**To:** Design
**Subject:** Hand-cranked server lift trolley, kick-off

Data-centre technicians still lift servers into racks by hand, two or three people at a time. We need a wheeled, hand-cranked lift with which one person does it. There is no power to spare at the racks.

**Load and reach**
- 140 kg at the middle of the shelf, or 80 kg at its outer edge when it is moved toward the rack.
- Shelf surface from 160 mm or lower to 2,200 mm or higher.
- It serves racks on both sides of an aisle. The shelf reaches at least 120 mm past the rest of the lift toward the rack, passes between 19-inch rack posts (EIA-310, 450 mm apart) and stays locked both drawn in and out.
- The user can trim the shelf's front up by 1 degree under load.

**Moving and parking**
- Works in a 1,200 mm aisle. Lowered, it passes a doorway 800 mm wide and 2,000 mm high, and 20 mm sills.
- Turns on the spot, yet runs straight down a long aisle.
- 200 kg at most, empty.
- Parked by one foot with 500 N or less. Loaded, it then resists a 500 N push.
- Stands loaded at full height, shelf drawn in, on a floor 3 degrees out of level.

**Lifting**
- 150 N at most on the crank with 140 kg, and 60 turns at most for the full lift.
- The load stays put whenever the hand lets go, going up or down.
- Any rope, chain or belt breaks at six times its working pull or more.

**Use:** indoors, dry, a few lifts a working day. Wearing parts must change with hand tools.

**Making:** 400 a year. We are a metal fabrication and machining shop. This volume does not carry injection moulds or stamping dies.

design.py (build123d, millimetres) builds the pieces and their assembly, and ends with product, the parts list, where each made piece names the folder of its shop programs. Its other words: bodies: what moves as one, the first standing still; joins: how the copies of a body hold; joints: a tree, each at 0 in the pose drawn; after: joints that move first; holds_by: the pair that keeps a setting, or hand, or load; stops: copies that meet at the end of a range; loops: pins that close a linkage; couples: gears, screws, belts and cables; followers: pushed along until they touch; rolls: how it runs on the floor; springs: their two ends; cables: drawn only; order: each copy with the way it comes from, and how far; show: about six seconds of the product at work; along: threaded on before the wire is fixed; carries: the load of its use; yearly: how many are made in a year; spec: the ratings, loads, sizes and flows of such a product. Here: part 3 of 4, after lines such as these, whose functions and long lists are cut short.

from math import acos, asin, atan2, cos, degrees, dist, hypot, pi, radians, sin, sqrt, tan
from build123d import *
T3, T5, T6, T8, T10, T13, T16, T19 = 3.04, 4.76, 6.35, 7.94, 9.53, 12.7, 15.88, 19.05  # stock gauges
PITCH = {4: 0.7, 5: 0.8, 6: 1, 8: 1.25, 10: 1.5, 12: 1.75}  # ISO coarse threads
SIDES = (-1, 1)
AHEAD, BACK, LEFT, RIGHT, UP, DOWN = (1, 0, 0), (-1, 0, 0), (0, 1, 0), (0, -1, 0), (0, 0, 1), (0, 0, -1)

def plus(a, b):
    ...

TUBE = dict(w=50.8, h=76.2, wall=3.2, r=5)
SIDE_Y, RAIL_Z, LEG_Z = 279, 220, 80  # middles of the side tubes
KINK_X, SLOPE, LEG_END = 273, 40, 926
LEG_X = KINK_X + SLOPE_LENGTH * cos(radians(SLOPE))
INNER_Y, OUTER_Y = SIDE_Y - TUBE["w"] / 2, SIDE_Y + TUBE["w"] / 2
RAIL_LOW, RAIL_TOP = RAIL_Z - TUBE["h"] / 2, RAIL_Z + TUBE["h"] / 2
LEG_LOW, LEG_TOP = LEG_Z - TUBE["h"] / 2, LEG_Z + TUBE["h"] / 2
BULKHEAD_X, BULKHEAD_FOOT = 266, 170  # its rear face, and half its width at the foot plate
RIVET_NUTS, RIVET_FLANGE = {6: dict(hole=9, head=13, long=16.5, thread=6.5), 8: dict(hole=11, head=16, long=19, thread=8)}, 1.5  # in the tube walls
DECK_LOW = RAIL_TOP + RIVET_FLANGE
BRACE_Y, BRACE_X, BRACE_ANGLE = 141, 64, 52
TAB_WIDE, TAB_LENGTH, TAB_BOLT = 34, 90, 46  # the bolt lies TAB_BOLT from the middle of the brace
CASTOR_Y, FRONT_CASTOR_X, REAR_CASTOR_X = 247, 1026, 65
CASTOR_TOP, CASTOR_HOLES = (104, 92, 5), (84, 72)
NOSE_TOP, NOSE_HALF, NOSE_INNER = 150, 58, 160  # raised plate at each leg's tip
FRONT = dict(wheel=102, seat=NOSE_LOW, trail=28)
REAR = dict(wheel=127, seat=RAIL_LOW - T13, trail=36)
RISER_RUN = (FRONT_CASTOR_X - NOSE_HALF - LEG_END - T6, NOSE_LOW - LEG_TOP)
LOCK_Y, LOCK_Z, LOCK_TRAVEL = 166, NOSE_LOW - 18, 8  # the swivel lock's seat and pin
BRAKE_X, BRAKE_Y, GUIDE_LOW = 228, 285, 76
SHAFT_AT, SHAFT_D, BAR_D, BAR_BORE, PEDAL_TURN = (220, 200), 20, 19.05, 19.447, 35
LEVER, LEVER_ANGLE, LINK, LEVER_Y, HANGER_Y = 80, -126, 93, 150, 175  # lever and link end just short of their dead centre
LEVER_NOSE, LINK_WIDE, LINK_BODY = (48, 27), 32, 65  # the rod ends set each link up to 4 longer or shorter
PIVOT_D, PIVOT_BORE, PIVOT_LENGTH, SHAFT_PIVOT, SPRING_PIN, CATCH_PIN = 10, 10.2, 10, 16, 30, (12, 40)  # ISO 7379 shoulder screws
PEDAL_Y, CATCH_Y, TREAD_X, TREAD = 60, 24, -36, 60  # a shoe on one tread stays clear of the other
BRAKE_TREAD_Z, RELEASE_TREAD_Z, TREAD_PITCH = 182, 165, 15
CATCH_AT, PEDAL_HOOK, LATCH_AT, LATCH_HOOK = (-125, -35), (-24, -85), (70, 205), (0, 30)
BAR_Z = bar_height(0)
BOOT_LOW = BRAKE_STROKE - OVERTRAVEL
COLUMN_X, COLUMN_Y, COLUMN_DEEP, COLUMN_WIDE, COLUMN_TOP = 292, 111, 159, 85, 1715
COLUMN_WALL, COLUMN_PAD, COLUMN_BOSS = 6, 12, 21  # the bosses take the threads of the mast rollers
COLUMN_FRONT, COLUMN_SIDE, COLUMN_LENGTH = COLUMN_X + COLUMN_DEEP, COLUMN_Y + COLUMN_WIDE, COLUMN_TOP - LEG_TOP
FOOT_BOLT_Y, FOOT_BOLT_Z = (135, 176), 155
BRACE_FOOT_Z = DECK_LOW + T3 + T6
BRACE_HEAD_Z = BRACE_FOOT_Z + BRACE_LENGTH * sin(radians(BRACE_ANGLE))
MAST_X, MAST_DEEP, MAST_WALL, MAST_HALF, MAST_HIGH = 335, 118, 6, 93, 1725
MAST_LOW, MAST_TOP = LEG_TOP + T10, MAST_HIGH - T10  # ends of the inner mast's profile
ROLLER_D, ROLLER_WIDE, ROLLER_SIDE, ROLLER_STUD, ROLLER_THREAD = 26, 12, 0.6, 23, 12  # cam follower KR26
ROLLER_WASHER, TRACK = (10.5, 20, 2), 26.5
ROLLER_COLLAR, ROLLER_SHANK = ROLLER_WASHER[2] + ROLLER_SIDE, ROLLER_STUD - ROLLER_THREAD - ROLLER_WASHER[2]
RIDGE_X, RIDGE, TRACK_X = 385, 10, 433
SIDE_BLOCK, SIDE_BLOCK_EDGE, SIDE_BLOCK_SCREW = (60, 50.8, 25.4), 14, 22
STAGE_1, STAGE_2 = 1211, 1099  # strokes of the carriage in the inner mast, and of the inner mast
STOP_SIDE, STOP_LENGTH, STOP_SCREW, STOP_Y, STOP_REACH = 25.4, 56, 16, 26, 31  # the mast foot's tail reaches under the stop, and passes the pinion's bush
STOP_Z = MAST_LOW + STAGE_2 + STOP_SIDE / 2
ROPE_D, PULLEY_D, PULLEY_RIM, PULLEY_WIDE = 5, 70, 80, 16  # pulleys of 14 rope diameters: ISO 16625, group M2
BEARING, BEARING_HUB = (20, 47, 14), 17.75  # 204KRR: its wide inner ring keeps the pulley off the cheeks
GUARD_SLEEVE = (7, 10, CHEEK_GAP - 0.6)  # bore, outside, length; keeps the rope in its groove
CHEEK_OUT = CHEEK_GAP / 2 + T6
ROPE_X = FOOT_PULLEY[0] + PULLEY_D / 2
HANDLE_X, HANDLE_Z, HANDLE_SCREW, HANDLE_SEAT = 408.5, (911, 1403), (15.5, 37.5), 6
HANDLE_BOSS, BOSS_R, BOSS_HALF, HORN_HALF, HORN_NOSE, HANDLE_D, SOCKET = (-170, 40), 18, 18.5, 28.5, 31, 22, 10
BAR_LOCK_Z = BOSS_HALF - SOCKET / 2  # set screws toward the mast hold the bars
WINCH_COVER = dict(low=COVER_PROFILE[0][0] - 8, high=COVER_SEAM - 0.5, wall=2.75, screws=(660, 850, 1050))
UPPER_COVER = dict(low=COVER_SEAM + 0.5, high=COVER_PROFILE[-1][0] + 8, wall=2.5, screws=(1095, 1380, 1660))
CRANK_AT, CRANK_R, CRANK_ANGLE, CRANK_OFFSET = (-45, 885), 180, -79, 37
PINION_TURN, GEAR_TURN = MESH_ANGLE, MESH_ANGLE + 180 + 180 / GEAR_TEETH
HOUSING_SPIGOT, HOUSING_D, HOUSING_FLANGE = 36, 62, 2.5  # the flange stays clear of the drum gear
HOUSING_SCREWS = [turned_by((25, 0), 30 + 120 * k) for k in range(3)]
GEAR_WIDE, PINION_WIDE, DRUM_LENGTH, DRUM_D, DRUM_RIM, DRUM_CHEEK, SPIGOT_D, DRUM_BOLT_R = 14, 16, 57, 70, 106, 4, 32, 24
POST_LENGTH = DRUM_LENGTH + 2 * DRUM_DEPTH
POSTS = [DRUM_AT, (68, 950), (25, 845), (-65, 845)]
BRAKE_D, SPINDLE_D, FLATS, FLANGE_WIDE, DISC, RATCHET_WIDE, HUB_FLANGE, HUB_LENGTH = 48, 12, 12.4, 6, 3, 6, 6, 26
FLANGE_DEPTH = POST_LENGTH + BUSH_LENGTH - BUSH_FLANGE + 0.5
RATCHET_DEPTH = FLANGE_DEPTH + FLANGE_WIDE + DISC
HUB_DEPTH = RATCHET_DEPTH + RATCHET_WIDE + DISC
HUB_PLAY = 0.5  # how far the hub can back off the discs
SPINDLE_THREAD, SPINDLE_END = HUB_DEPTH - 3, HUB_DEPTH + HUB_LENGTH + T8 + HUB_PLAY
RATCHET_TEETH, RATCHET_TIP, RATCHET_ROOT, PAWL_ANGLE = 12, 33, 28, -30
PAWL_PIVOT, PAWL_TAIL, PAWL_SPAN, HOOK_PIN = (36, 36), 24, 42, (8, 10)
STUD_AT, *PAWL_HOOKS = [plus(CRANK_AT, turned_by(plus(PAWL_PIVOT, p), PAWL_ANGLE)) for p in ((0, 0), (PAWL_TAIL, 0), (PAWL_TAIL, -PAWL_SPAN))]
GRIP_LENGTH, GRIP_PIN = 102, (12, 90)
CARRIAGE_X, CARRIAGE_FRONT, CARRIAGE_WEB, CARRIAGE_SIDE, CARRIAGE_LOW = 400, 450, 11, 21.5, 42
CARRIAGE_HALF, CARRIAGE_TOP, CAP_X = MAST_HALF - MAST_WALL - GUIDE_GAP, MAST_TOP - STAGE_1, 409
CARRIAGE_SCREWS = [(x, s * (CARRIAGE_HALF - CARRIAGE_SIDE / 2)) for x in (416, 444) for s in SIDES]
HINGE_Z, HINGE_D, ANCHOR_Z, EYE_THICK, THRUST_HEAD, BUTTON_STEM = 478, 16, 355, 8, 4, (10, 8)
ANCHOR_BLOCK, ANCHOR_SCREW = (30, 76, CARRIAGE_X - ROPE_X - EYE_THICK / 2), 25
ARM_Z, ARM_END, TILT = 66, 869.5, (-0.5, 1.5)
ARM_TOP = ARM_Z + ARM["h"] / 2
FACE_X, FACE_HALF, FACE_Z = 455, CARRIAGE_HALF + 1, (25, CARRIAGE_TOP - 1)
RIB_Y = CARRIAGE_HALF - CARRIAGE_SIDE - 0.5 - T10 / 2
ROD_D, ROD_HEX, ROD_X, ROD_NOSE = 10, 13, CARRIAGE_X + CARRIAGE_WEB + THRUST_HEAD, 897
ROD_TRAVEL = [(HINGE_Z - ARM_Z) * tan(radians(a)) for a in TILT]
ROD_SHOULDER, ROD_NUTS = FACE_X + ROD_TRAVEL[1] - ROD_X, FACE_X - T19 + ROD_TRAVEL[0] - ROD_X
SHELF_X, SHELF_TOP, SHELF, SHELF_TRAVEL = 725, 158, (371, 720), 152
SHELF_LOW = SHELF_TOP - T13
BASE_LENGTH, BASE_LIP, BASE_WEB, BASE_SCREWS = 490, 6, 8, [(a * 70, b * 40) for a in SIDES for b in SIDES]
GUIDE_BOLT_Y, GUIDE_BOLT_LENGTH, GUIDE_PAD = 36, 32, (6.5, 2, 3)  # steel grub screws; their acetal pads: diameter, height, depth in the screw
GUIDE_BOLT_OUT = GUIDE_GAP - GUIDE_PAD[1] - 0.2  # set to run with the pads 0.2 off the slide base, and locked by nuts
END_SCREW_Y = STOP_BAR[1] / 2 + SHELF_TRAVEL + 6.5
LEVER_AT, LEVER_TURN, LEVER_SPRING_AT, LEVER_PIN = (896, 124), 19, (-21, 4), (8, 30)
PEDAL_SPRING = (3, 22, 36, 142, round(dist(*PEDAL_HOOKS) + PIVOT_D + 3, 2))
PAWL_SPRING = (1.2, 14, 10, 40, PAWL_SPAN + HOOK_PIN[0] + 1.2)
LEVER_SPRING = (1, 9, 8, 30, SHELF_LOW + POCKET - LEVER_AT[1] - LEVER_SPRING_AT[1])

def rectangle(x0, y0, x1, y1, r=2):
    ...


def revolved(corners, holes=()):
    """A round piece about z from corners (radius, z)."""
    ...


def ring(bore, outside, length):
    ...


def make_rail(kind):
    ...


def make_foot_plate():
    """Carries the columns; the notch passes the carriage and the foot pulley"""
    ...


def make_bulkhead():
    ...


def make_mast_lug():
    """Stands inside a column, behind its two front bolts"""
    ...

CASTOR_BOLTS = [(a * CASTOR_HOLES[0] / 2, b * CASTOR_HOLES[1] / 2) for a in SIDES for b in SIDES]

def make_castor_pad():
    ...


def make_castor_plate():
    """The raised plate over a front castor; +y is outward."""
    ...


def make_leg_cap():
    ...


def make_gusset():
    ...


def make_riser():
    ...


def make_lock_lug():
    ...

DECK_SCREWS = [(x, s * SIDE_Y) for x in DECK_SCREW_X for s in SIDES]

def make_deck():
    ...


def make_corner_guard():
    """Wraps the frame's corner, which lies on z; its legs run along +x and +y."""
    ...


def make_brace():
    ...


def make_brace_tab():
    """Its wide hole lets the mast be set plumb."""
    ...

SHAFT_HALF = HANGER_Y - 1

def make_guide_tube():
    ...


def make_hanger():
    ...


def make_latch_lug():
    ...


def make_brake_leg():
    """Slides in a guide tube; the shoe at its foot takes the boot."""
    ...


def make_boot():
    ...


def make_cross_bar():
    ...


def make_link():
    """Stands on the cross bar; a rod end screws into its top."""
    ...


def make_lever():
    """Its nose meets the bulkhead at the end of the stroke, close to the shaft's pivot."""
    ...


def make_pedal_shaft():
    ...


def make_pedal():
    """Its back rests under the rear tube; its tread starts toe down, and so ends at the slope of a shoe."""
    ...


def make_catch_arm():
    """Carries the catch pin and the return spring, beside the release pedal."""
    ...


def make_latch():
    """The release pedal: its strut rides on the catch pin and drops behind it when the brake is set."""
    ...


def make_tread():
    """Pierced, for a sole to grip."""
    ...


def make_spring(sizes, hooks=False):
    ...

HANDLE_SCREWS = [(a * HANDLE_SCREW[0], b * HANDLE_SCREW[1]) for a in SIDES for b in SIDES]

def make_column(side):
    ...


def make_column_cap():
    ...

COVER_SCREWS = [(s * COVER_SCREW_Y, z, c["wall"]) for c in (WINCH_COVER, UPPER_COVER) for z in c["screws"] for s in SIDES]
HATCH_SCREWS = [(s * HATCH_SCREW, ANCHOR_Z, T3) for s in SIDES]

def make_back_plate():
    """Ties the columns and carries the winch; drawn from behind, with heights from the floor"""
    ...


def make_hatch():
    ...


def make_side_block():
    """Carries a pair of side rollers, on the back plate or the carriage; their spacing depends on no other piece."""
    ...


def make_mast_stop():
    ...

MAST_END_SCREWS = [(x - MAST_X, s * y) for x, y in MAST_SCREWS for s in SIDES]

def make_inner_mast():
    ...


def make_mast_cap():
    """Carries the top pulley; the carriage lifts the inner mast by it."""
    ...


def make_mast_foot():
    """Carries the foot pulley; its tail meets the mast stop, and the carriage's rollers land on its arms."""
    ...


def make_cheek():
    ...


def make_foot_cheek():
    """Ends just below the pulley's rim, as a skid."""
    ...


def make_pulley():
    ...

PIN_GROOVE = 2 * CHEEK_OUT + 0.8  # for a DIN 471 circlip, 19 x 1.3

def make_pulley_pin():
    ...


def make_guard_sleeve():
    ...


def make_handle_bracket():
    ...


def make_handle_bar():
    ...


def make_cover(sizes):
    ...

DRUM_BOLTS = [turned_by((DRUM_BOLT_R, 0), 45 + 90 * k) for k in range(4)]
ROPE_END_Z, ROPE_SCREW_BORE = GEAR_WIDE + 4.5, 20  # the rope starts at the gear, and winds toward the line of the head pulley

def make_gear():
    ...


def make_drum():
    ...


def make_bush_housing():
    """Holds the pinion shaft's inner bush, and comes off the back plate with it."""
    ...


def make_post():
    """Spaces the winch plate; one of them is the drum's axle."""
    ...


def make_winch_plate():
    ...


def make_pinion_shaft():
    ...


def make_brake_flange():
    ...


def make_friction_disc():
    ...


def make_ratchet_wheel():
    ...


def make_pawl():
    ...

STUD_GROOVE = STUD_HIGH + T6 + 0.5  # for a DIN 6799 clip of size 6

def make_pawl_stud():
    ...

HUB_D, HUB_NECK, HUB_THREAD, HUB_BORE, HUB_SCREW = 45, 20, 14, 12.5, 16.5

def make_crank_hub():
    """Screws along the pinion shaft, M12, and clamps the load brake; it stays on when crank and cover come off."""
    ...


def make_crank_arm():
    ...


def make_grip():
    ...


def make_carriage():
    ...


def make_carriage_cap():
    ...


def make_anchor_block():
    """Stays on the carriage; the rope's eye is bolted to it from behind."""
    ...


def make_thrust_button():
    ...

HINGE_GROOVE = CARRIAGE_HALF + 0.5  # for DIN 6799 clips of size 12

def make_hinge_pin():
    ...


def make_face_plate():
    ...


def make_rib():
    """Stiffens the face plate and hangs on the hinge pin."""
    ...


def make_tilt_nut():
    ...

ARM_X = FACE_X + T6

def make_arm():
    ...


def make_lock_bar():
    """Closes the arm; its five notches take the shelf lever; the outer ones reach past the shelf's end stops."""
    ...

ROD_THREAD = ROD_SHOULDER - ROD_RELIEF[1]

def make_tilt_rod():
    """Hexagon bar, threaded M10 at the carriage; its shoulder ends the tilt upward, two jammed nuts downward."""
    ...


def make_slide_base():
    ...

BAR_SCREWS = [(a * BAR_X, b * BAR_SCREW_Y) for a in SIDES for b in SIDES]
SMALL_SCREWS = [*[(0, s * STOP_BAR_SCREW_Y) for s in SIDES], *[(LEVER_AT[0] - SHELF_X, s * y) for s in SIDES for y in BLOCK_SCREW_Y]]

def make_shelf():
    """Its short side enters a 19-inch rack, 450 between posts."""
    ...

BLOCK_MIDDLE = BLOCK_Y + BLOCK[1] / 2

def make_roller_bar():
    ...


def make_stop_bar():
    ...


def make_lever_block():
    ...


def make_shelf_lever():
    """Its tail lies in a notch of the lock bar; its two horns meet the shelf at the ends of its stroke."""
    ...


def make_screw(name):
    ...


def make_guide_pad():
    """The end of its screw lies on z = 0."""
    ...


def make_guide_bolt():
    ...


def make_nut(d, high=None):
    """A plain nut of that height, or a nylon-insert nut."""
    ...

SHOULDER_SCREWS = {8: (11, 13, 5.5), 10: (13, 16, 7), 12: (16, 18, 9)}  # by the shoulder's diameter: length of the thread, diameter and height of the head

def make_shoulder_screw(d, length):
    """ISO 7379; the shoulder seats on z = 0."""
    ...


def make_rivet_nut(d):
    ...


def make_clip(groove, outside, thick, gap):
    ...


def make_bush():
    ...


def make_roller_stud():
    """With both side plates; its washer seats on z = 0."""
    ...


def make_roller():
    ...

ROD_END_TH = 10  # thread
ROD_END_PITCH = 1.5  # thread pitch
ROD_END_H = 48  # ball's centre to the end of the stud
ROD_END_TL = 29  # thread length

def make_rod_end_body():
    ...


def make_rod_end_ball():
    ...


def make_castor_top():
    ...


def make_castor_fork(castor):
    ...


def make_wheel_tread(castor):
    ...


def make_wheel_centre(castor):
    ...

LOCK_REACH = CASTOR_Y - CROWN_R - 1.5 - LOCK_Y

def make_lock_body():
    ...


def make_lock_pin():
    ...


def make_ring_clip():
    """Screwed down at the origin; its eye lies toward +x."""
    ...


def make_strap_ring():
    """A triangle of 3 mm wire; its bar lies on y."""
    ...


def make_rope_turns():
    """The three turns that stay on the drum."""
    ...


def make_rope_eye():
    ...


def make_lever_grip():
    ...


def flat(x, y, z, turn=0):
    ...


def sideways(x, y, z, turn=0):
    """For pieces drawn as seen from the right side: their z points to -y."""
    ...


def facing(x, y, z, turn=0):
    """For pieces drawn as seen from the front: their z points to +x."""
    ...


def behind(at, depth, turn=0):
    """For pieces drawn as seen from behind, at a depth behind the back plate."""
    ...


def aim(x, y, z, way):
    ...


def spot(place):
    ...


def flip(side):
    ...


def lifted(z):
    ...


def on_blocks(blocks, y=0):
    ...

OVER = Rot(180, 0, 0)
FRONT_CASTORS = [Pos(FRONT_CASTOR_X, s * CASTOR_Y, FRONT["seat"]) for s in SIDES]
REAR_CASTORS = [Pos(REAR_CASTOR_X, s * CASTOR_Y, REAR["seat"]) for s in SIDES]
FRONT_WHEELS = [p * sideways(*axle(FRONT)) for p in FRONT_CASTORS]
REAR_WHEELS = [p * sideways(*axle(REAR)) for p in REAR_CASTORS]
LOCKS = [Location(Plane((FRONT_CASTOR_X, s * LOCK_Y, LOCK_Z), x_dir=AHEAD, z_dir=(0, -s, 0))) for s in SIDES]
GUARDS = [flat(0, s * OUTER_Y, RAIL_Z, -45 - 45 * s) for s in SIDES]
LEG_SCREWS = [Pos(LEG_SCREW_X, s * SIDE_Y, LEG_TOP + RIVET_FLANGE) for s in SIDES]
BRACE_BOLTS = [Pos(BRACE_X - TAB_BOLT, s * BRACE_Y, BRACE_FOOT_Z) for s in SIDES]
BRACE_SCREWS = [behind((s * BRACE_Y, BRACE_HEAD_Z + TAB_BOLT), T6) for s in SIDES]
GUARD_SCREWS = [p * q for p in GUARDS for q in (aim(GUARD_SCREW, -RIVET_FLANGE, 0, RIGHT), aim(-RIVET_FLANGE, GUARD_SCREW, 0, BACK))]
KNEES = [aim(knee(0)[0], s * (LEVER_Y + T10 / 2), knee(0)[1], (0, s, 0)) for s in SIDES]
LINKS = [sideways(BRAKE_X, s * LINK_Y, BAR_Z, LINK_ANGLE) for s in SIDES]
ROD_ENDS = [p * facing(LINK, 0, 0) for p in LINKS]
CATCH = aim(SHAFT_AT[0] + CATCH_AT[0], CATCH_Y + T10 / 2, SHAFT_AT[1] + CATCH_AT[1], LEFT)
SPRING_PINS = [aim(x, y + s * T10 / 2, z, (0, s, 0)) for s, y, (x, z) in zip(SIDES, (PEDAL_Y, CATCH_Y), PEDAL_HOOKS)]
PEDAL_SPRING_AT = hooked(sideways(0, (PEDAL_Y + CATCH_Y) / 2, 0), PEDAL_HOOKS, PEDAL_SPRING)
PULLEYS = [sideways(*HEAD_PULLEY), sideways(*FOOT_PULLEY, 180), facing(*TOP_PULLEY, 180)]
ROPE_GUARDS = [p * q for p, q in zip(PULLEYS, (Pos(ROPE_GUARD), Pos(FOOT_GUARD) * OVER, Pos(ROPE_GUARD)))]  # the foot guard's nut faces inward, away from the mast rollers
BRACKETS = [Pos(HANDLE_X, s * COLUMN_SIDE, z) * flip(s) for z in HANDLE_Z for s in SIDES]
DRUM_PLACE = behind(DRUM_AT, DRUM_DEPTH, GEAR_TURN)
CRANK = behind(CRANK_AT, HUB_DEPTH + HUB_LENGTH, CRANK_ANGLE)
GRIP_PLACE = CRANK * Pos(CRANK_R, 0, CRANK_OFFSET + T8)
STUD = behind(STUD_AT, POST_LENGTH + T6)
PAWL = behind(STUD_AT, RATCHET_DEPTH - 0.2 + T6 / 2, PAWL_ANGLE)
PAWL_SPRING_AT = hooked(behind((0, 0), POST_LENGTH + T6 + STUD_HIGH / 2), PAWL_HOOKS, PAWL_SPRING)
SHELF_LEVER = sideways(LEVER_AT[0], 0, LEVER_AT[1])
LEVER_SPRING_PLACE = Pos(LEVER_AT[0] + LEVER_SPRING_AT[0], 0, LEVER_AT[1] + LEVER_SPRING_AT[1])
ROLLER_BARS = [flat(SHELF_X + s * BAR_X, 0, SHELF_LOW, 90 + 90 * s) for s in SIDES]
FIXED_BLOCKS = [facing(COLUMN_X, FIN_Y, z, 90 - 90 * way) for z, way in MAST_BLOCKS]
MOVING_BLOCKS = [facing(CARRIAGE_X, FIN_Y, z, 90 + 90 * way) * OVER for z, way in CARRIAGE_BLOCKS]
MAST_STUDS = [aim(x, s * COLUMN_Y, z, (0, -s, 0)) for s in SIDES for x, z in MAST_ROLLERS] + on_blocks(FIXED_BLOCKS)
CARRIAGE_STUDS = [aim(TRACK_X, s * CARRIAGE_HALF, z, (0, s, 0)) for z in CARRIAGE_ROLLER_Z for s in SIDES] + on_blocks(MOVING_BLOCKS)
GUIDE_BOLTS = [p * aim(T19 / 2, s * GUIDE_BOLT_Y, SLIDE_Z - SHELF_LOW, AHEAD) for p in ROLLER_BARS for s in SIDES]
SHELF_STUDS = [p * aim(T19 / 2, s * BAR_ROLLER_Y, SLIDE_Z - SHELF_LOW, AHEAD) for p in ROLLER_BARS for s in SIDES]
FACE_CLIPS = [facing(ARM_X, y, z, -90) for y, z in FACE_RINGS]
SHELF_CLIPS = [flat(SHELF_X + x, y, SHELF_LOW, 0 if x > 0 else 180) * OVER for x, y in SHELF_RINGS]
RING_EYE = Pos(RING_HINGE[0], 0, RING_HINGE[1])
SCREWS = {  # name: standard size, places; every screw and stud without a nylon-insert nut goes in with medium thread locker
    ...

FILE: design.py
    "Stop screw": ("ISO4762 M8x30", [behind((s * STOP_SCREW - STOP_Y, STOP_Z), 0) for s in SIDES]),
    "Mast block screw": ("ISO4762 M8x35", on_blocks(FIXED_BLOCKS, SIDE_BLOCK_SCREW)),
    "Carriage block screw": ("ISO4762 M8x40", on_blocks(MOVING_BLOCKS, SIDE_BLOCK_SCREW)),
    "Hatch screw": ("ISO7380 M5x10", [behind(at, wall) for *at, wall in HATCH_SCREWS]),
    "Housing screw": ("ISO10642 M4x8", [behind(plus(CRANK_AT, p), HOUSING_FLANGE) for p in HOUSING_SCREWS]),
    "Mast cap screw": ("ISO10642 M5x20", [Pos(MAST_X + x, y, MAST_HIGH) for x, y in MAST_END_SCREWS]),

    "Mast foot screw": ("ISO10642 M5x20", [aim(MAST_X + x, y, LEG_TOP, DOWN) for x, y in MAST_END_SCREWS]),
    "Rope guard": ("ISO4762 M6x40", [p * lifted(CHEEK_OUT) for p in ROPE_GUARDS]),
    "Handle screw": ("ISO7380 M8x20", [p * aim(x, HANDLE_SEAT, z, LEFT) for p in BRACKETS for x, z in HANDLE_SCREWS]),
    "Handle set screw": ("ISO4026 M5x6", [aim(HANDLE_X + HANDLE_BOSS[0], s * (COLUMN_SIDE + HANDLE_BOSS[1] - HANDLE_D / 2 - 6), z - way * BAR_LOCK_Z, (0, -s, 0))
                                          for s in SIDES for way, z in zip(SIDES, HANDLE_Z)]),
    "Cover screw": ("ISO7380 M5x8", [behind(at, wall) for *at, wall in COVER_SCREWS]),
    "Front post screw": ("ISO7380 M8x20", [behind(at, -T6) * OVER for at in POSTS]),
    "Rear post screw": ("ISO7380 M8x20", [behind(at, POST_LENGTH + T6) for at in POSTS]),
    "Drum screw": ("ISO10642 M8x55", [DRUM_PLACE * Pos(x, y, DRUM_LENGTH) for x, y in DRUM_BOLTS]),
    "Rope set screw": ("ISO4026 M6x35", [DRUM_PLACE * Pos(DRUM_BOLT_R, 0, ROPE_END_Z + ROPE_D / 2 + 35)]),
    "Crank screw": ("ISO7380 M6x12", [behind(CRANK_AT, SPINDLE_END + 1.6)]),
    "Hub screw": ("ISO4762 M6x20", [CRANK * Pos(s * HUB_SCREW, 0, T8) for s in SIDES]),
    "Carriage screw": ("ISO7380 M4x10", [Pos(x, y, CARRIAGE_TOP + T3) for x, y in CARRIAGE_SCREWS]),
    "Anchor bolt": ("ISO4762 M12x35", [aim(ROPE_X - EYE_THICK / 2, 0, ANCHOR_Z, BACK)]),
    "Anchor screw": ("ISO4762 M8x30", [aim(CARRIAGE_X + CARRIAGE_WEB, 0, ANCHOR_Z + s * ANCHOR_SCREW, AHEAD) for s in SIDES]),
    "Face clip screw": ("ISO7380 M5x8", [p * lifted(1.5) for p in FACE_CLIPS]),
    "Shelf clip screw": ("ISO7380 M5x12", [p * lifted(1.5) for p in SHELF_CLIPS]),
    "Base screw": ("ISO10642 M6x16", [Pos(SHELF_X + x, y, ARM_TOP + BASE_WEB) for x, y in BASE_SCREWS]),
    "End screw": ("ISO4762 M8x8", [Pos(SHELF_X, s * END_SCREW_Y, ARM_TOP + BASE_WEB) for s in SIDES]),
    "Bar screw": ("ISO10642 M8x30", [Pos(SHELF_X + x, y, SHELF_TOP) for x, y in BAR_SCREWS]),
    "Shelf screw": ("ISO10642 M5x25", [Pos(SHELF_X + x, y, SHELF_TOP) for x, y in SMALL_SCREWS]),
}


def put(piece, places):
    return [place * piece for place in places]

def screws(name):
    return put(make_screw(SCREWS[name][0]), SCREWS[name][1])


if __name__ == "__main__":
    roller, bush, tread = make_roller(), make_bush(), make_tread()
    clip, strap_ring, nut, thin_nut = make_ring_clip(), make_strap_ring(), make_nut(8), make_nut(10, 5)
    washer, small_washer, stud_washer, stud = ring(8.4, 24, 2), ring(6.4, 18, 1.6), ring(*ROLLER_WASHER), make_roller_stud()
    assembly = Compound(children=[
        *put(make_rail("side"), [Pos(0, s * SIDE_Y, RAIL_Z) for s in SIDES]),  # Side rail
        *put(make_rail("slope"), [Location((KINK_X, s * SIDE_Y, RAIL_Z), (0, SLOPE, 0)) for s in SIDES]),  # Slope tube
        *put(make_rail("leg"), [Pos(LEG_X, s * SIDE_Y, LEG_Z) for s in SIDES]),  # Leg
        flat(TUBE["w"] / 2, -INNER_Y, RAIL_Z, 90) * make_rail("rear"),  # Rear tube
        Pos(BULKHEAD_X, 0, LEG_TOP - T13 / 2) * make_foot_plate(),  # Foot plate
        facing(BULKHEAD_X + T6 / 2, 0, LEG_TOP) * make_bulkhead(),  # Bulkhead
        *put(make_mast_lug(), [facing(COLUMN_FRONT - COLUMN_WALL - T13 / 2, y, LEG_TOP) for y in (-FOOT_BOLT_Y[1], FOOT_BOLT_Y[0])]),  # Mast lug
        *put(make_castor_pad(), [p * lifted(T13 / 2) for p in REAR_CASTORS]),  # Castor pad
        *put(make_leg_cap(), [facing(LEG_END + T6 / 2, s * SIDE_Y, LEG_Z) for s in SIDES]),  # Leg cap
        *put(make_gusset(), [sideways(LEG_END + T6, s * (OUTER_Y - T6 / 2), LEG_LOW) for s in SIDES]),  # Gusset
        *put(make_riser(), [Location((LEG_END + T6, s * OUTER_Y, LEG_TOP), (0, -degrees(atan2(RISER_RUN[1], RISER_RUN[0])), 0)) * lifted(T10 / 2) * flip(-s) for s in SIDES]),  # Riser
        *put(make_castor_plate(), [flat(FRONT_CASTOR_X, s * CASTOR_Y, NOSE_TOP - T10 / 2, 90 - 90 * s) for s in SIDES]),  # Castor plate
        *put(make_lock_lug(), [sideways(FRONT_CASTOR_X, s * (LOCK_Y + T13 / 2), LOCK_Z) for s in SIDES]),  # Lock lug
        *put(make_guide_tube(), [Location((BRAKE_X, s * BRAKE_Y, RAIL_LOW), (0, 90, 0)) for s in SIDES]),  # Guide tube
        *put(make_hanger(), [sideways(SHAFT_AT[0], s * (HANGER_Y + T10 / 2), SHAFT_AT[1]) for s in SIDES]),  # Hanger
        sideways(LATCH_AT[0], PEDAL_Y + PIVOT_LENGTH / 2 + T10 / 2, LATCH_AT[1]) * make_latch_lug(),  # Latch lug
        lifted(DECK_LOW + T3 / 2) * make_deck(),  # Deck
        *put(make_corner_guard(), GUARDS),  # Corner guard
        *put(make_brace(), [Location((BRACE_X, s * BRACE_Y, BRACE_FOOT_Z), (0, -BRACE_ANGLE, 0)) for s in SIDES]),  # Brace
        *put(make_brace_tab(), [p * lifted(-T6 / 2) for p in BRACE_BOLTS] + [behind((-s * BRACE_Y, BRACE_HEAD_Z + TAB_BOLT), T6 / 2, -90) for s in SIDES]),  # Brace tab
        *put(washer, BRACE_BOLTS + BRACE_SCREWS),  # Brace washer
        *put(washer, LEG_SCREWS),  # Leg washer
        *put(small_washer, GUARD_SCREWS),  # Guard washer
        *put(make_rivet_nut(8), [p * lifted(-RIVET_FLANGE) for p in LEG_SCREWS] + [p * lifted(RAIL_TOP - BRACE_FOOT_Z) for p in BRACE_BOLTS]),  # Rivet nut
        *put(make_rivet_nut(6), [Pos(x, y, RAIL_TOP) for x, y in DECK_SCREWS] + [p * lifted(-RIVET_FLANGE) for p in GUARD_SCREWS]),  # Small rivet nut
        *put(make_castor_top(), FRONT_CASTORS),  # Front castor top
        *put(make_castor_fork(FRONT), FRONT_CASTORS),  # Front castor fork
        *put(make_wheel_centre(FRONT), FRONT_WHEELS),  # Front wheel
        *put(make_wheel_tread(FRONT), FRONT_WHEELS),  # Front tyre
        *put(nut, [p * Pos(x, y, -CASTOR_TOP[2]) * OVER for p in FRONT_CASTORS for x, y in CASTOR_BOLTS]),  # Castor nut
        *put(make_castor_top(), REAR_CASTORS),  # Rear castor top
        *put(make_castor_fork(REAR), REAR_CASTORS),  # Rear castor fork
        *put(make_wheel_centre(REAR), REAR_WHEELS),  # Rear wheel
        *put(make_wheel_tread(REAR), REAR_WHEELS),  # Rear tyre
        *put(make_lock_body(), LOCKS),  # Swivel lock body
        *put(make_lock_pin(), LOCKS),  # Swivel lock pin
        *put(make_brake_leg(), [sideways(BRAKE_X, s * BRAKE_Y, BAR_Z) for s in SIDES]),  # Brake leg
        *put(make_boot(), [Pos(BRAKE_X, s * BRAKE_Y, BOOT_LOW) for s in SIDES]),  # Boot
        sideways(BRAKE_X, 0, BAR_Z) * make_cross_bar(),  # Cross bar
        *put(make_link(), LINKS),  # Brake link
        *put(make_rod_end_body(), ROD_ENDS),  # Rod end
        *put(make_rod_end_ball(), ROD_ENDS),  # Rod end ball
        *put(thin_nut, [p * facing(LINK_BODY, 0, 0) for p in LINKS]),  # Link nut
        *put(stud_washer, KNEES),  # Knee washer
        *put(make_lever(), [sideways(SHAFT_AT[0], s * LEVER_Y, SHAFT_AT[1], LEVER_ANGLE) for s in SIDES]),  # Brake lever
        sideways(SHAFT_AT[0], 0, SHAFT_AT[1]) * make_pedal_shaft(),  # Pedal shaft
        sideways(SHAFT_AT[0], -PEDAL_Y, SHAFT_AT[1]) * make_pedal(),  # Brake pedal
        Location((TREAD_X, -PEDAL_Y, BRAKE_TREAD_Z), (0, TREAD_PITCH, 0)) * lifted(T5 / 2) * tread,  # Brake tread
        sideways(SHAFT_AT[0], CATCH_Y, SHAFT_AT[1]) * make_catch_arm(),  # Catch arm
        sideways(LATCH_AT[0], PEDAL_Y, LATCH_AT[1]) * make_latch(),  # Release pedal
        Pos(TREAD_X, PEDAL_Y, RELEASE_TREAD_Z + T5 / 2) * tread,  # Release tread
        *put(make_shoulder_screw(PIVOT_D, SHAFT_PIVOT), [aim(SHAFT_AT[0], s * SHAFT_HALF, SHAFT_AT[1], (0, s, 0)) for s in SIDES]),  # Shaft pivot
        aim(LATCH_AT[0], PEDAL_Y + T10 / 2, LATCH_AT[1], LEFT) * make_shoulder_screw(PIVOT_D, PIVOT_LENGTH),  # Latch pivot
        CATCH * make_shoulder_screw(*CATCH_PIN),  # Catch pin
        CATCH * lifted(-T10) * OVER * thin_nut,  # Catch nut
        *put(make_shoulder_screw(PIVOT_D, SPRING_PIN), SPRING_PINS),  # Spring pin
        PEDAL_SPRING_AT * make_spring(PEDAL_SPRING, hooks=True),  # Pedal spring
        Pos(COLUMN_X, -COLUMN_Y, LEG_TOP) * make_column(-1),  # Right column
        Pos(COLUMN_X, COLUMN_Y, LEG_TOP) * make_column(1),  # Left column
        *put(make_column_cap(), [Pos(COLUMN_X, s * COLUMN_Y, COLUMN_TOP + T3 / 2) * flip(s) for s in SIDES]),  # Column cap
        *put(roller, MAST_STUDS),  # Mast roller
        *put(stud, MAST_STUDS),  # Mast stud
        *put(stud_washer, MAST_STUDS),  # Mast washer
        *put(make_side_block(), FIXED_BLOCKS + MOVING_BLOCKS),  # Side block
        behind((0, 0), -T6 / 2) * make_back_plate(),  # Back plate
        behind((0, ANCHOR_Z), T3 / 2) * make_hatch(),  # Hatch
        Pos(COLUMN_X + STOP_SIDE / 2, STOP_Y, STOP_Z) * make_mast_stop(),  # Mast stop
        Pos(MAST_X, 0, MAST_LOW) * make_inner_mast(),  # Inner mast
        Pos(MAST_X, 0, MAST_TOP + T10 / 2) * make_mast_cap(),  # Mast cap
        Pos(MAST_X, 0, MAST_LOW - T10 / 2) * make_mast_foot(),  # Mast foot
        *put(make_cheek(), [p * lifted(s * (CHEEK_OUT - T6 / 2)) for p in PULLEYS[::2] for s in SIDES]),  # Cheek
        *put(make_foot_cheek(), [PULLEYS[1] * lifted(s * (CHEEK_OUT - T6 / 2)) for s in SIDES]),  # Foot cheek
        *put(make_pulley(), PULLEYS),  # Pulley
        *put(ring(BEARING[0], 28.6, BEARING_HUB), [p * lifted(-BEARING_HUB / 2) for p in PULLEYS]),  # Bearing inner ring
        *put(ring(28.7, BEARING[1], BEARING[2]), [p * lifted(-BEARING[2] / 2) for p in PULLEYS]),  # Bearing outer ring
        *put(make_pulley_pin(), [p * lifted(-CHEEK_OUT) for p in PULLEYS]),  # Pulley pin
        *put(make_clip(19, 24.2, 1.2, 3.6), [p * lifted(PIN_GROOVE - CHEEK_OUT) for p in PULLEYS]),  # Circlip
        *put(make_guard_sleeve(), [p * lifted(-GUARD_SLEEVE[2] / 2) for p in ROPE_GUARDS]),  # Guard sleeve

        *put(make_nut(6), [p * lifted(-CHEEK_OUT) * OVER for p in ROPE_GUARDS]),  # Guard nut
        *put(make_handle_bracket(), BRACKETS),  # Handle bracket
        *put(make_handle_bar(), [Pos(HANDLE_X + HANDLE_BOSS[0], s * (COLUMN_SIDE + HANDLE_BOSS[1]), HANDLE_Z[0] + BOSS_HALF - SOCKET) for s in SIDES]),  # Handle bar
        behind((0, 0), 0) * make_cover(WINCH_COVER),  # Winch cover
        behind((0, 0), 0) * make_cover(UPPER_COVER),  # Upper cover
        *put(make_post(), [behind(at, 0) for at in POSTS]),  # Post
        behind((0, 0), POST_LENGTH + T6 / 2) * make_winch_plate(),  # Winch plate
        behind(CRANK_AT, 0) * make_bush_housing(),  # Bush housing
        *put(bush, [behind(CRANK_AT, 0), behind(CRANK_AT, POST_LENGTH) * OVER]),  # Shaft bush
        DRUM_PLACE * make_drum(),  # Drum
        DRUM_PLACE * make_gear(),  # Drum gear
        *put(bush, [DRUM_PLACE * OVER, DRUM_PLACE * lifted(DRUM_LENGTH)]),  # Drum bush
        DRUM_PLACE * lifted(ROPE_END_Z) * make_rope_turns(),  # Rope turns
        behind(CRANK_AT, 0, PINION_TURN) * make_pinion_shaft(),  # Pinion shaft
        behind(CRANK_AT, FLANGE_DEPTH, PINION_TURN) * make_brake_flange(),  # Brake flange
        *put(make_friction_disc(), [behind(CRANK_AT, depth - DISC) for depth in (RATCHET_DEPTH, HUB_DEPTH)]),  # Friction disc
        behind(CRANK_AT, RATCHET_DEPTH + RATCHET_WIDE / 2, PAWL_ANGLE) * make_ratchet_wheel(),  # Ratchet wheel
        behind(CRANK_AT, HUB_DEPTH, CRANK_ANGLE) * make_crank_hub(),  # Crank hub
        CRANK * make_crank_arm(),  # Crank arm
        behind(CRANK_AT, SPINDLE_END) * small_washer,  # Crank washer
        GRIP_PLACE * make_shoulder_screw(*GRIP_PIN),  # Grip pin
        GRIP_PLACE * lifted(-T8) * OVER * thin_nut,  # Grip nut
        GRIP_PLACE * lifted(0.5) * make_grip(),  # Crank grip
        PAWL * make_pawl(),  # Pawl
        STUD * make_pawl_stud(),  # Pawl stud
        STUD * lifted(-T6) * OVER * nut,  # Stud nut
        STUD * lifted(STUD_GROOVE) * make_clip(6, 12, 0.7, 5),  # Stud clip
        *put(make_shoulder_screw(*HOOK_PIN), [PAWL * Pos(PAWL_TAIL, 0, -T6 / 2) * OVER, behind(PAWL_HOOKS[1], POST_LENGTH + T6)]),  # Hook pin

        PAWL_SPRING_AT * make_spring(PAWL_SPRING, hooks=True),  # Pawl spring
        Pos(CARRIAGE_X, 0, CARRIAGE_LOW) * make_carriage(),  # Carriage
        Pos(CARRIAGE_X, 0, CARRIAGE_TOP + T3 / 2) * make_carriage_cap(),  # Carriage cap
        *put(roller, CARRIAGE_STUDS),  # Carriage roller
        *put(stud, CARRIAGE_STUDS),  # Carriage stud
        *put(stud_washer, CARRIAGE_STUDS),  # Carriage washer
        aim(CARRIAGE_X + CARRIAGE_WEB, 0, ARM_Z, AHEAD) * make_thrust_button(),  # Thrust button
        facing(ROPE_X, 0, ANCHOR_Z) * make_rope_eye(),  # Rope eye
        facing(ROPE_X + EYE_THICK / 2, 0, ANCHOR_Z) * make_anchor_block(),  # Anchor block
        sideways(TRACK_X, 0, HINGE_Z) * make_hinge_pin(),  # Hinge pin
        *put(make_clip(12, 23, 1.3, 10), [sideways(TRACK_X, 0, HINGE_Z, -90) * flip(s) * lifted(HINGE_GROOVE) for s in SIDES]),  # Hinge clip
        facing(FACE_X + T6 / 2, 0, 0) * make_face_plate(),  # Face plate
        *put(make_rib(), [sideways(TRACK_X, s * RIB_Y, HINGE_Z) for s in SIDES]),  # Rib
        facing(FACE_X - T19 / 2, 0, ARM_Z) * make_tilt_nut(),  # Tilt nut
        Pos(ARM_X, 0, ARM_Z) * make_arm(),  # Arm
        facing(ARM_END + T5 / 2, 0, ARM_Z) * make_lock_bar(),  # Lock bar
        facing(ROD_X, 0, ARM_Z) * make_tilt_rod(),  # Tilt rod
        *put(thin_nut, [facing(ROD_X + ROD_NUTS - 5 * k, 0, ARM_Z) for k in (1, 2)]),  # Rod nut
        sideways(SHELF_X, 0, ARM_TOP) * make_slide_base(),  # Slide base
        Pos(SHELF_X, 0, SHELF_TOP - T13 / 2) * make_shelf(),  # Shelf
        *put(make_roller_bar(), ROLLER_BARS),  # Roller bar
        *put(roller, SHELF_STUDS),  # Shelf roller
        *put(stud, SHELF_STUDS),  # Shelf stud
        *put(stud_washer, SHELF_STUDS),  # Shelf washer
        *put(make_guide_bolt(), [p * lifted(GUIDE_BOLT_OUT) for p in GUIDE_BOLTS]),  # Guide bolt
        *put(make_guide_pad(), [p * lifted(GUIDE_BOLT_OUT) for p in GUIDE_BOLTS]),  # Guide pad
        *put(thin_nut, GUIDE_BOLTS),  # Guide nut
        Pos(SHELF_X, 0, SHELF_LOW) * make_stop_bar(),  # Stop bar
        *put(make_lever_block(), [flat(LEVER_AT[0], s * BLOCK_MIDDLE, SHELF_LOW, 90 - 90 * s) for s in SIDES]),  # Lever block
        SHELF_LEVER * lifted(-LEVER_PIN[1] / 2) * revolved(rectangle(0, 0, LEVER_PIN[0] / 2, LEVER_PIN[1], 0)),  # Lever pin
        SHELF_LEVER * make_shelf_lever(),  # Shelf lever
        SHELF_LEVER * make_lever_grip(),  # Lever grip
        LEVER_SPRING_PLACE * make_spring(LEVER_SPRING),  # Lever spring
        *put(clip, FACE_CLIPS + SHELF_CLIPS),  # Ring clip
        *put(strap_ring, [p * RING_EYE for p in FACE_CLIPS] + [p * RING_EYE * Rot(0, -90, 0) for p in SHELF_CLIPS]),  # Strap ring
        *screws("Front castor screw"),  # Front castor screw
        *screws("Rear castor bolt"),  # Rear castor bolt
        *screws("Leg screw"),  # Leg screw
        *screws("Deck screw"),  # Deck screw
        *screws("Guard screw"),  # Guard screw
        *screws("Brace bolt"),  # Brace bolt
        *screws("Brace screw"),  # Brace screw
        *screws("Bar set screw"),  # Bar set screw
        *screws("Knee bolt"),  # Knee bolt
        *screws("Foot bolt"),  # Foot bolt
        *screws("Back plate bolt"),  # Back plate bolt
        *screws("Back plate screw"),  # Back plate screw
        *screws("Column cap screw"),  # Column cap screw
        *screws("Stop screw"),  # Stop screw
        *screws("Mast block screw"),  # Mast block screw
        *screws("Carriage block screw"),  # Carriage block screw
        *screws("Hatch screw"),  # Hatch screw
        *screws("Housing screw"),  # Housing screw
        *screws("Mast cap screw"),  # Mast cap screw
        *screws("Mast foot screw"),  # Mast foot screw
        *screws("Rope guard"),  # Rope guard
        *screws("Handle screw"),  # Handle screw
        *screws("Handle set screw"),  # Handle set screw
        *screws("Cover screw"),  # Cover screw
        *screws("Front post screw"),  # Front post screw
        *screws("Rear post screw"),  # Rear post screw
        *screws("Drum screw"),  # Drum screw
        *screws("Rope set screw"),  # Rope set screw
        *screws("Crank screw"),  # Crank screw
        *screws("Hub screw"),  # Hub screw
        *screws("Carriage screw"),  # Carriage screw
        *screws("Anchor bolt"),  # Anchor bolt
        *screws("Anchor screw"),  # Anchor screw
        *screws("Face clip screw"),  # Face clip screw
        *screws("Shelf clip screw"),  # Shelf clip screw
        *screws("Base screw"),  # Base screw
        *screws("End screw"),  # End screw
        *screws("Bar screw"),  # Bar screw
        *screws("Shelf screw"),  # Shelf screw
    ])


def made(material, finish, *names, **words):
    return {n: {"folder": n.lower().replace(" ", "_"), "material": material, "finish": finish, **words} for n in names}


def bought(what, *names, material="steel", finish="zinc steel", **words):
    return {n: {"bought": what, "material": material, "finish": finish, **words} for n in names}


def standard(what, *names):
    return {n: {"bought": what, "finish": "zinc steel"} for n in names}


def thread(d, pitch, start, end, male=True):
    return [{"male": male, "d": d, "pitch": pitch, "from": [0, 0, start], "to": [0, 0, end]}]


def shoulder_screw(d, length, *names):
    return bought(f"shoulder screw {d} x {length}, M{d - 2}, ISO 7379, 12.9", *names, material="alloy steel 12.9", finish="blackened steel", threads=thread(d - 2, PITCH[d - 2], 0, -SHOULDER_SCREWS[d][0]))


def rivet_nut(d, name):
    *_, long, threaded = RIVET_NUTS[d].values()
    return bought(f"blind rivet nut M{d}, flat head, sheet 3-5.5, steel", name, threads=thread(d, PITCH[d], threaded - long, -long, male=False))


def one(*names, k=1):
    return [f"{n}-{k}" for n in names]


def each(name, count=None, first=1):
    return [f"{name}-{k}" for k in range(first, first + (count or len(SCREWS[name][1])))]


def pairs(*names):
    return [c for n in names for c in each(n, 2)]


def joined(kind, *chain):
    return [[a, b, kind] for a, b in zip(chain, chain[1:])]


def hinge(name, on, moves, place, **words):
    return {"name": name, "type": "hinge", "on": on, "moves": moves, "at": spot(place), "axis": [round(v, 6) for v in place.z_axis.direction], **words}


def slide(name, on, moves, at, axis, travel, **words):
    return {"name": name, "type": "slide", "on": on, "moves": moves, "at": at, "axis": axis, "range": travel, **words}


def stop(joint, at, *between):
    return {"joint": joint, "at": at, "between": between}


def step(copies, way=UP, travel=120, **words):
    return {"put": [copies] if isinstance(copies, str) else copies, **(words or {"from": way, "travel": travel})}


def group(name, steps, way=UP, travel=120, **words):
    return [{"group": name, "steps": steps}, step("@" + name, way, travel, **words)]


def by_side(name):
    """The right side's copy, then the left side's, from outside."""
    return [step(f"{name}-{k}", (0, s, 0), 40) for k, s in enumerate(SIDES, 1)]


def on_guards(name, first=1):
    return [step(f"{name}-{k}", way, 30) for k, way in enumerate((RIGHT, BACK, BACK, LEFT), first)]


def pulley_set(k):
    return one("Pulley", "Bearing outer ring", "Bearing inner ring", k=k)


def pulley_steps(k, way):
    """Fits pulley k between its cheeks, which are open toward way."""
    axis, guard = PULLEYS[k - 1].z_axis.direction, ROPE_GUARDS[k - 1].z_axis.direction
    front, rear = tuple(axis), tuple(-axis)
    pulley, outer, inner = pulley_set(k)
    return [*group(f"pulley {k}", [step(pulley), step([outer, inner], front, 30)], way),
            step(f"Pulley pin-{k}", rear, 40), step(f"Circlip-{k}", front, 10), step(f"Guard sleeve-{k}", way), step(f"Rope guard-{k}", tuple(guard), 45), step(f"Guard nut-{k}", tuple(-guard), 20)]


def roller_steps(kind, numbers, way):
    return [step([f"{kind} washer-{k}" for k in numbers], way, 30), *[step(one(f"{kind} stud", f"{kind} roller", k=k), way, 30) for k in numbers]]


def link_steps(k):
    down = tuple(-LINKS[k - 1].x_axis.direction)
    return [step(one("Rod end", "Rod end ball", k=k)), step(f"Link nut-{k}", down, 30), step(f"Brake link-{k}", down, 30)]


def castor(end, k):
    return one(*[f"{end} {part}" for part in ("castor top", "castor fork", "wheel", "tyre")], k=k)


STEEL, STRONG, PROFILE, ALLOY = "mild steel S235", "structural steel S355", "aluminium 6063-T6", "aluminium 6061-T6"
BLACK, ZINC = "black paint", "zinc steel"
CASTORS = [(end, k, f"{end.lower()} {side}") for end in ("Front", "Rear") for k, side in ((1, "right"), (2, "left"))]
PULLEY_NAMES = [("head pulley", "frame"), ("foot pulley", "inner mast"), ("top pulley", "inner mast")]
FOLLOWER = "cam follower KR26, needle track roller 26 x 12, stud M10x1 x 23, hexagon socket"
PAD_SCREW = f"grub screw M10 x {GUIDE_BOLT_LENGTH}, steel, hexagon socket, with acetal pad, GN 913.3"
LINK_END = "rod end M10, male, right-hand, bore 10, 14 kN"
ROLLERS = [(kind, k, on, place) for kind, on, studs in (("Mast", "frame", MAST_STUDS), ("Carriage", "carriage", CARRIAGE_STUDS), ("Shelf", "shelf", SHELF_STUDS)) for k, place in enumerate(studs, 1)]
HALF_ROPE = PULLEY_D / 2
STROKE = STAGE_1 + STAGE_2
HUB_TURN = 360 * HUB_PLAY / PITCH[SPINDLE_D]
ROD_TURNS = [360 * t / PITCH[ROD_D] for t in ROD_TRAVEL]
RAISED = {"crank": 360}

product = {
    "name": "Hand-cranked server lift",
    "yearly": 400,
    "pieces": {
        **made(STEEL, BLACK, "Side rail", "Slope tube", "Leg", "Rear tube", "Foot plate", "Bulkhead", "Mast lug", "Castor pad", "Leg cap", "Gusset", "Riser", "Castor plate", "Lock lug",
               "Guide tube", "Hanger", "Latch lug", "Deck", "Brace", "Back plate", "Hatch", "Cheek", "Foot cheek", "Carriage cap", "Column cap", "Arm", "Lock bar"),
        **made(STRONG, BLACK, "Brace tab", "Mast cap", "Mast foot", "Face plate", "Rib"),
        **made(STEEL, ZINC, "Brake leg", "Brake link", "Mast stop", "Winch plate", "Drum", "Anchor block", "Guard sleeve", "Bush housing"),
        **made(STRONG, "blackened steel", "Shelf lever"),
        **made(STRONG, ZINC, "Crank arm"),
        **made(STRONG, "red paint", "Brake lever", "Pedal shaft", "Brake pedal", "Catch arm"),
        **made(STEEL, "red paint", "Brake tread", folder="tread"),
        **made(STEEL, "green paint", "Release pedal"),
        **made(STEEL, "green paint", "Release tread", folder="tread"),
        **made("steel C45", ZINC, "Cross bar", "Pulley pin", "Hinge pin", "Post", "Pawl stud"),
        **made("alloy steel 42CrMo4", ZINC, "Tilt rod", threads=thread(ROD_D, PITCH[ROD_D], 0, ROD_THREAD)),
        **made(STRONG, BLACK, "Tilt nut", threads=thread(ROD_D, PITCH[ROD_D], -T19 / 2, T19 / 2, male=False)),
        **made(STEEL, ZINC, "Crank hub", threads=thread(SPINDLE_D, PITCH[SPINDLE_D], 0, HUB_THREAD, male=False)),
        **made("steel C45", "blackened steel", "Brake flange", "Ratchet wheel", "Pawl"),
        **made("alloy steel 42CrMo4", "blackened steel", "Drum gear"),  # all 42CrMo4 bar comes quenched and tempered
        **made("phosphor bronze", "bronze", "Thrust button"),
        **made("alloy steel 42CrMo4", "blackened steel", "Pinion shaft", threads=thread(SPINDLE_D, PITCH[SPINDLE_D], SPINDLE_THREAD, SPINDLE_END)),
        **made("spring steel", "blackened steel", "Pedal spring", "Pawl spring", "Lever spring"),
        **made(PROFILE, BLACK, "Right column", "Left column"),
        **made(ALLOY, "black anodised", "Inner mast", "Carriage", "Side block", "Slide base", "Roller bar", "Stop bar", "Lever block"),
        **made(ALLOY, "aluminium", "Shelf", "Pulley"),
        **made("aluminium A356", BLACK, "Handle bracket"),
        **made("stainless steel 304", "polished stainless steel", "Handle bar"),
        **made("ABS", "black plastic", "Winch cover", "Upper cover"),
        **made("rubber EPDM", "black rubber", "Corner guard", "Boot"),
        **made("acetal (POM)", "black plastic", "Crank grip"),
        **bought("winch friction disc 48 x 12.4 x 3, resin-bonded brake lining, friction 0.4 dry", "Friction disc", material="brake lining", finish="brown plastic", grams=10),
        **bought(PAD_SCREW, "Guide bolt", finish="blackened steel", threads=thread(10, PITCH[10], 0, -GUIDE_BOLT_LENGTH)),
        **bought(PAD_SCREW, "Guide pad", material="acetal (POM)", finish="white plastic"),
        **bought(LINK_END, "Rod end", material="zinc steel", grams=37.1, threads=thread(ROD_END_TH, ROD_END_PITCH, -ROD_END_H, ROD_END_TL - ROD_END_H)),
        **bought(LINK_END, "Rod end ball", material="bearing steel", finish="chrome", grams=16.9),

        **{n: p for end, size, race in (("Front", FRONT, ", race notched for a swivel lock"), ("Rear", REAR, ""))
           for unit in [f"swivel castor, top plate 104 x 92, {size['wheel']} x 51 polyurethane, 270 kg{race}"] for n, p in {
            **bought(unit, f"{end} castor top", grams=600), **bought(unit, f"{end} castor fork", grams=700),
            **bought(unit, f"{end} wheel", material="PP", finish="black plastic", grams=180), **bought(unit, f"{end} tyre", material="polyurethane", finish="#a3182b plastic", grams=260)}.items()},
        **bought("ring-pull index plunger M12x1.5, pin 6, travel 8, sprung, with rest position", "Swivel lock body", grams=28, threads=thread(12, 1.5, 0, -LOCK_REACH)),
        **bought("ring-pull index plunger M12x1.5, pin 6, travel 8, sprung, with rest position", "Swivel lock pin", grams=20),
        **bought(FOLLOWER, "Mast roller", "Carriage roller", "Shelf roller", material="bearing steel 100Cr6", finish="steel", grams=33),
        **bought(FOLLOWER, "Mast stud", "Carriage stud", "Shelf stud", material="bearing steel 100Cr6", finish="steel", grams=27,
                 threads=thread(10, 1, -ROLLER_SHANK, -ROLLER_SHANK - ROLLER_THREAD)),
        **shoulder_screw(PIVOT_D, PIVOT_LENGTH, "Latch pivot"), **shoulder_screw(PIVOT_D, SHAFT_PIVOT, "Shaft pivot"), **shoulder_screw(PIVOT_D, SPRING_PIN, "Spring pin"),
        **shoulder_screw(*CATCH_PIN, "Catch pin"), **shoulder_screw(*GRIP_PIN, "Grip pin"), **shoulder_screw(*HOOK_PIN, "Hook pin"),
        **bought("flanged sintered bush 16 x 22 x 16, flange 28 x 3", "Shaft bush", "Drum bush", material="sintered bronze", finish="bronze", grams=24),
        **bought("external retaining ring for a 20 mm shaft, 1.2 thick", "Circlip", material="spring steel", finish="blackened steel"),
        **bought("large washer ISO7093 M8, 24 x 2, zinc steel", "Brace washer", "Leg washer"),
        **bought("large washer ISO7093 M6, 18 x 1.6, zinc steel", "Crank washer"),
        **bought("large washer ISO7093 M6, 18 x 1.6, blackened steel", "Guard washer", finish="blackened steel"),
        **rivet_nut(8, "Rivet nut"), **rivet_nut(6, "Small rivet nut"),
        **bought("triangular lashing ring 25 with screw-on clip", "Ring clip", "Strap ring"),  # the rings swing loose in their clips
        **bought("wire rope 5 mm, 7 x 19 galvanised, 19 kN, with swaged eye", "Rope turns", "Rope eye"),  # the two ends of one rope, whose plain end is reeved from the carriage to the drum
        **bought("push-on vinyl grip for 19 x 4.76 flat bar", "Lever grip", material="PVC", finish="black plastic"),
        **bought("ball bearing 204KRR, 20 x 47 x 14, inner ring 17.75 wide, sealed 2RS", "Bearing inner ring", "Bearing outer ring", material="bearing steel 100Cr6", finish="steel"),
        **standard("ISO7040 M6", "Guard nut"), **standard("ISO7040 M8", "Castor nut", "Stud nut"),
        **standard("ISO4035 M10", "Grip nut", "Catch nut", "Rod nut", "Link nut", "Guide nut"),
        **standard("ISO7089 M10", "Mast washer", "Carriage washer", "Shelf washer", "Knee washer"),
        **standard("DIN6799 6", "Stud clip"), **standard("DIN6799 12", "Hinge clip"), **standard("ISO2338 8x30", "Lever pin"),
        **{name: {"bought": size, "finish": ZINC} for name, (size, _) in SCREWS.items()},
    },
    "bodies": {
        "frame": ["Foot plate-1"],
        **{f"{name} fork": [f"{end} castor fork-{k}"] for end, k, name in CASTORS},
        **{f"{name} wheel": one(f"{end} wheel", f"{end} tyre", k=k) for end, k, name in CASTORS},
        **{f"{name} lock": [f"Swivel lock pin-{k}"] for _, k, name in CASTORS[:2]},
        "pedal": [*one("Pedal shaft", "Brake pedal", "Brake tread", "Catch arm", "Catch pin", "Catch nut"), *pairs("Brake lever", "Shaft pivot", "Knee bolt", "Knee washer", "Rod end ball"), "Spring pin-2"],
        **{name: one("Brake link", "Rod end", "Link nut", k=k) for k, name in enumerate(("right link", "left link"), 1)},
        "brake legs": ["Cross bar-1", *pairs("Brake leg", "Boot", "Bar set screw")],
        "latch": one("Release pedal", "Release tread", "Spring pin", "Latch pivot"),
        "inner mast": [*one("Inner mast", "Mast cap", "Mast foot"), *each("Mast cap screw"), *each("Mast foot screw"), *each("Cheek", 2, 3), *pairs("Foot cheek"),
                       *[c for k in (2, 3) for c in one("Bearing inner ring", "Pulley pin", "Circlip", "Rope guard", "Guard sleeve", "Guard nut", k=k)]],
        **{name: pulley_set(k)[:2] for k, (name, _) in enumerate(PULLEY_NAMES, 1)},
        **{f"{kind.lower()} roller {k}": [f"{kind} roller-{k}"] for kind, k, *_ in ROLLERS},
        # discs and ratchet wheel turn with the shaft only to lift; to lower, the pawl holds the wheel and the eased discs slip on it
        "crank": [*one("Pinion shaft", "Brake flange", "Ratchet wheel", "Crank washer", "Crank screw"), *pairs("Friction disc")],
        "hub": one("Crank hub", "Crank arm", "Grip pin", "Grip nut") + each("Hub screw"),
        "grip": ["Crank grip-1"],
        "drum": [*one("Drum", "Drum gear", "Rope turns", "Rope set screw"), *pairs("Drum bush"), *each("Drum screw")],
        "pawl": one("Pawl", "Hook pin"),
        "carriage": [*one("Carriage", "Carriage cap", "Thrust button", "Rope eye", "Anchor block", "Anchor bolt", "Hinge pin"), *pairs("Hinge clip", "Anchor screw"),
                     *each("Carriage stud", 8), *each("Carriage washer", 8), *each("Side block", 2, 4), *each("Carriage block screw"), *each("Carriage screw")],
        "arm": [*one("Face plate", "Tilt nut", "Arm", "Lock bar", "Slide base"), *pairs("Rib", "End screw"), *each("Base screw"), *each("Face clip screw"), *each("Ring clip", 4), *each("Strap ring", 4)],
        "tilt rod": ["Tilt rod-1", *pairs("Rod nut")],
        "shelf": [*one("Shelf", "Stop bar", "Lever pin", "Lever spring"), *pairs("Roller bar", "Lever block"), *each("Shelf stud", 4), *each("Shelf washer", 4), *each("Guide bolt", 4), *each("Guide pad", 4), *each("Guide nut", 4), *each("Bar screw"),
                  *each("Shelf screw"), *each("Shelf clip screw"), *each("Ring clip", 4, 5), *each("Strap ring", 4, 5)],
        "shelf lever": one("Shelf lever", "Lever grip"),
    },
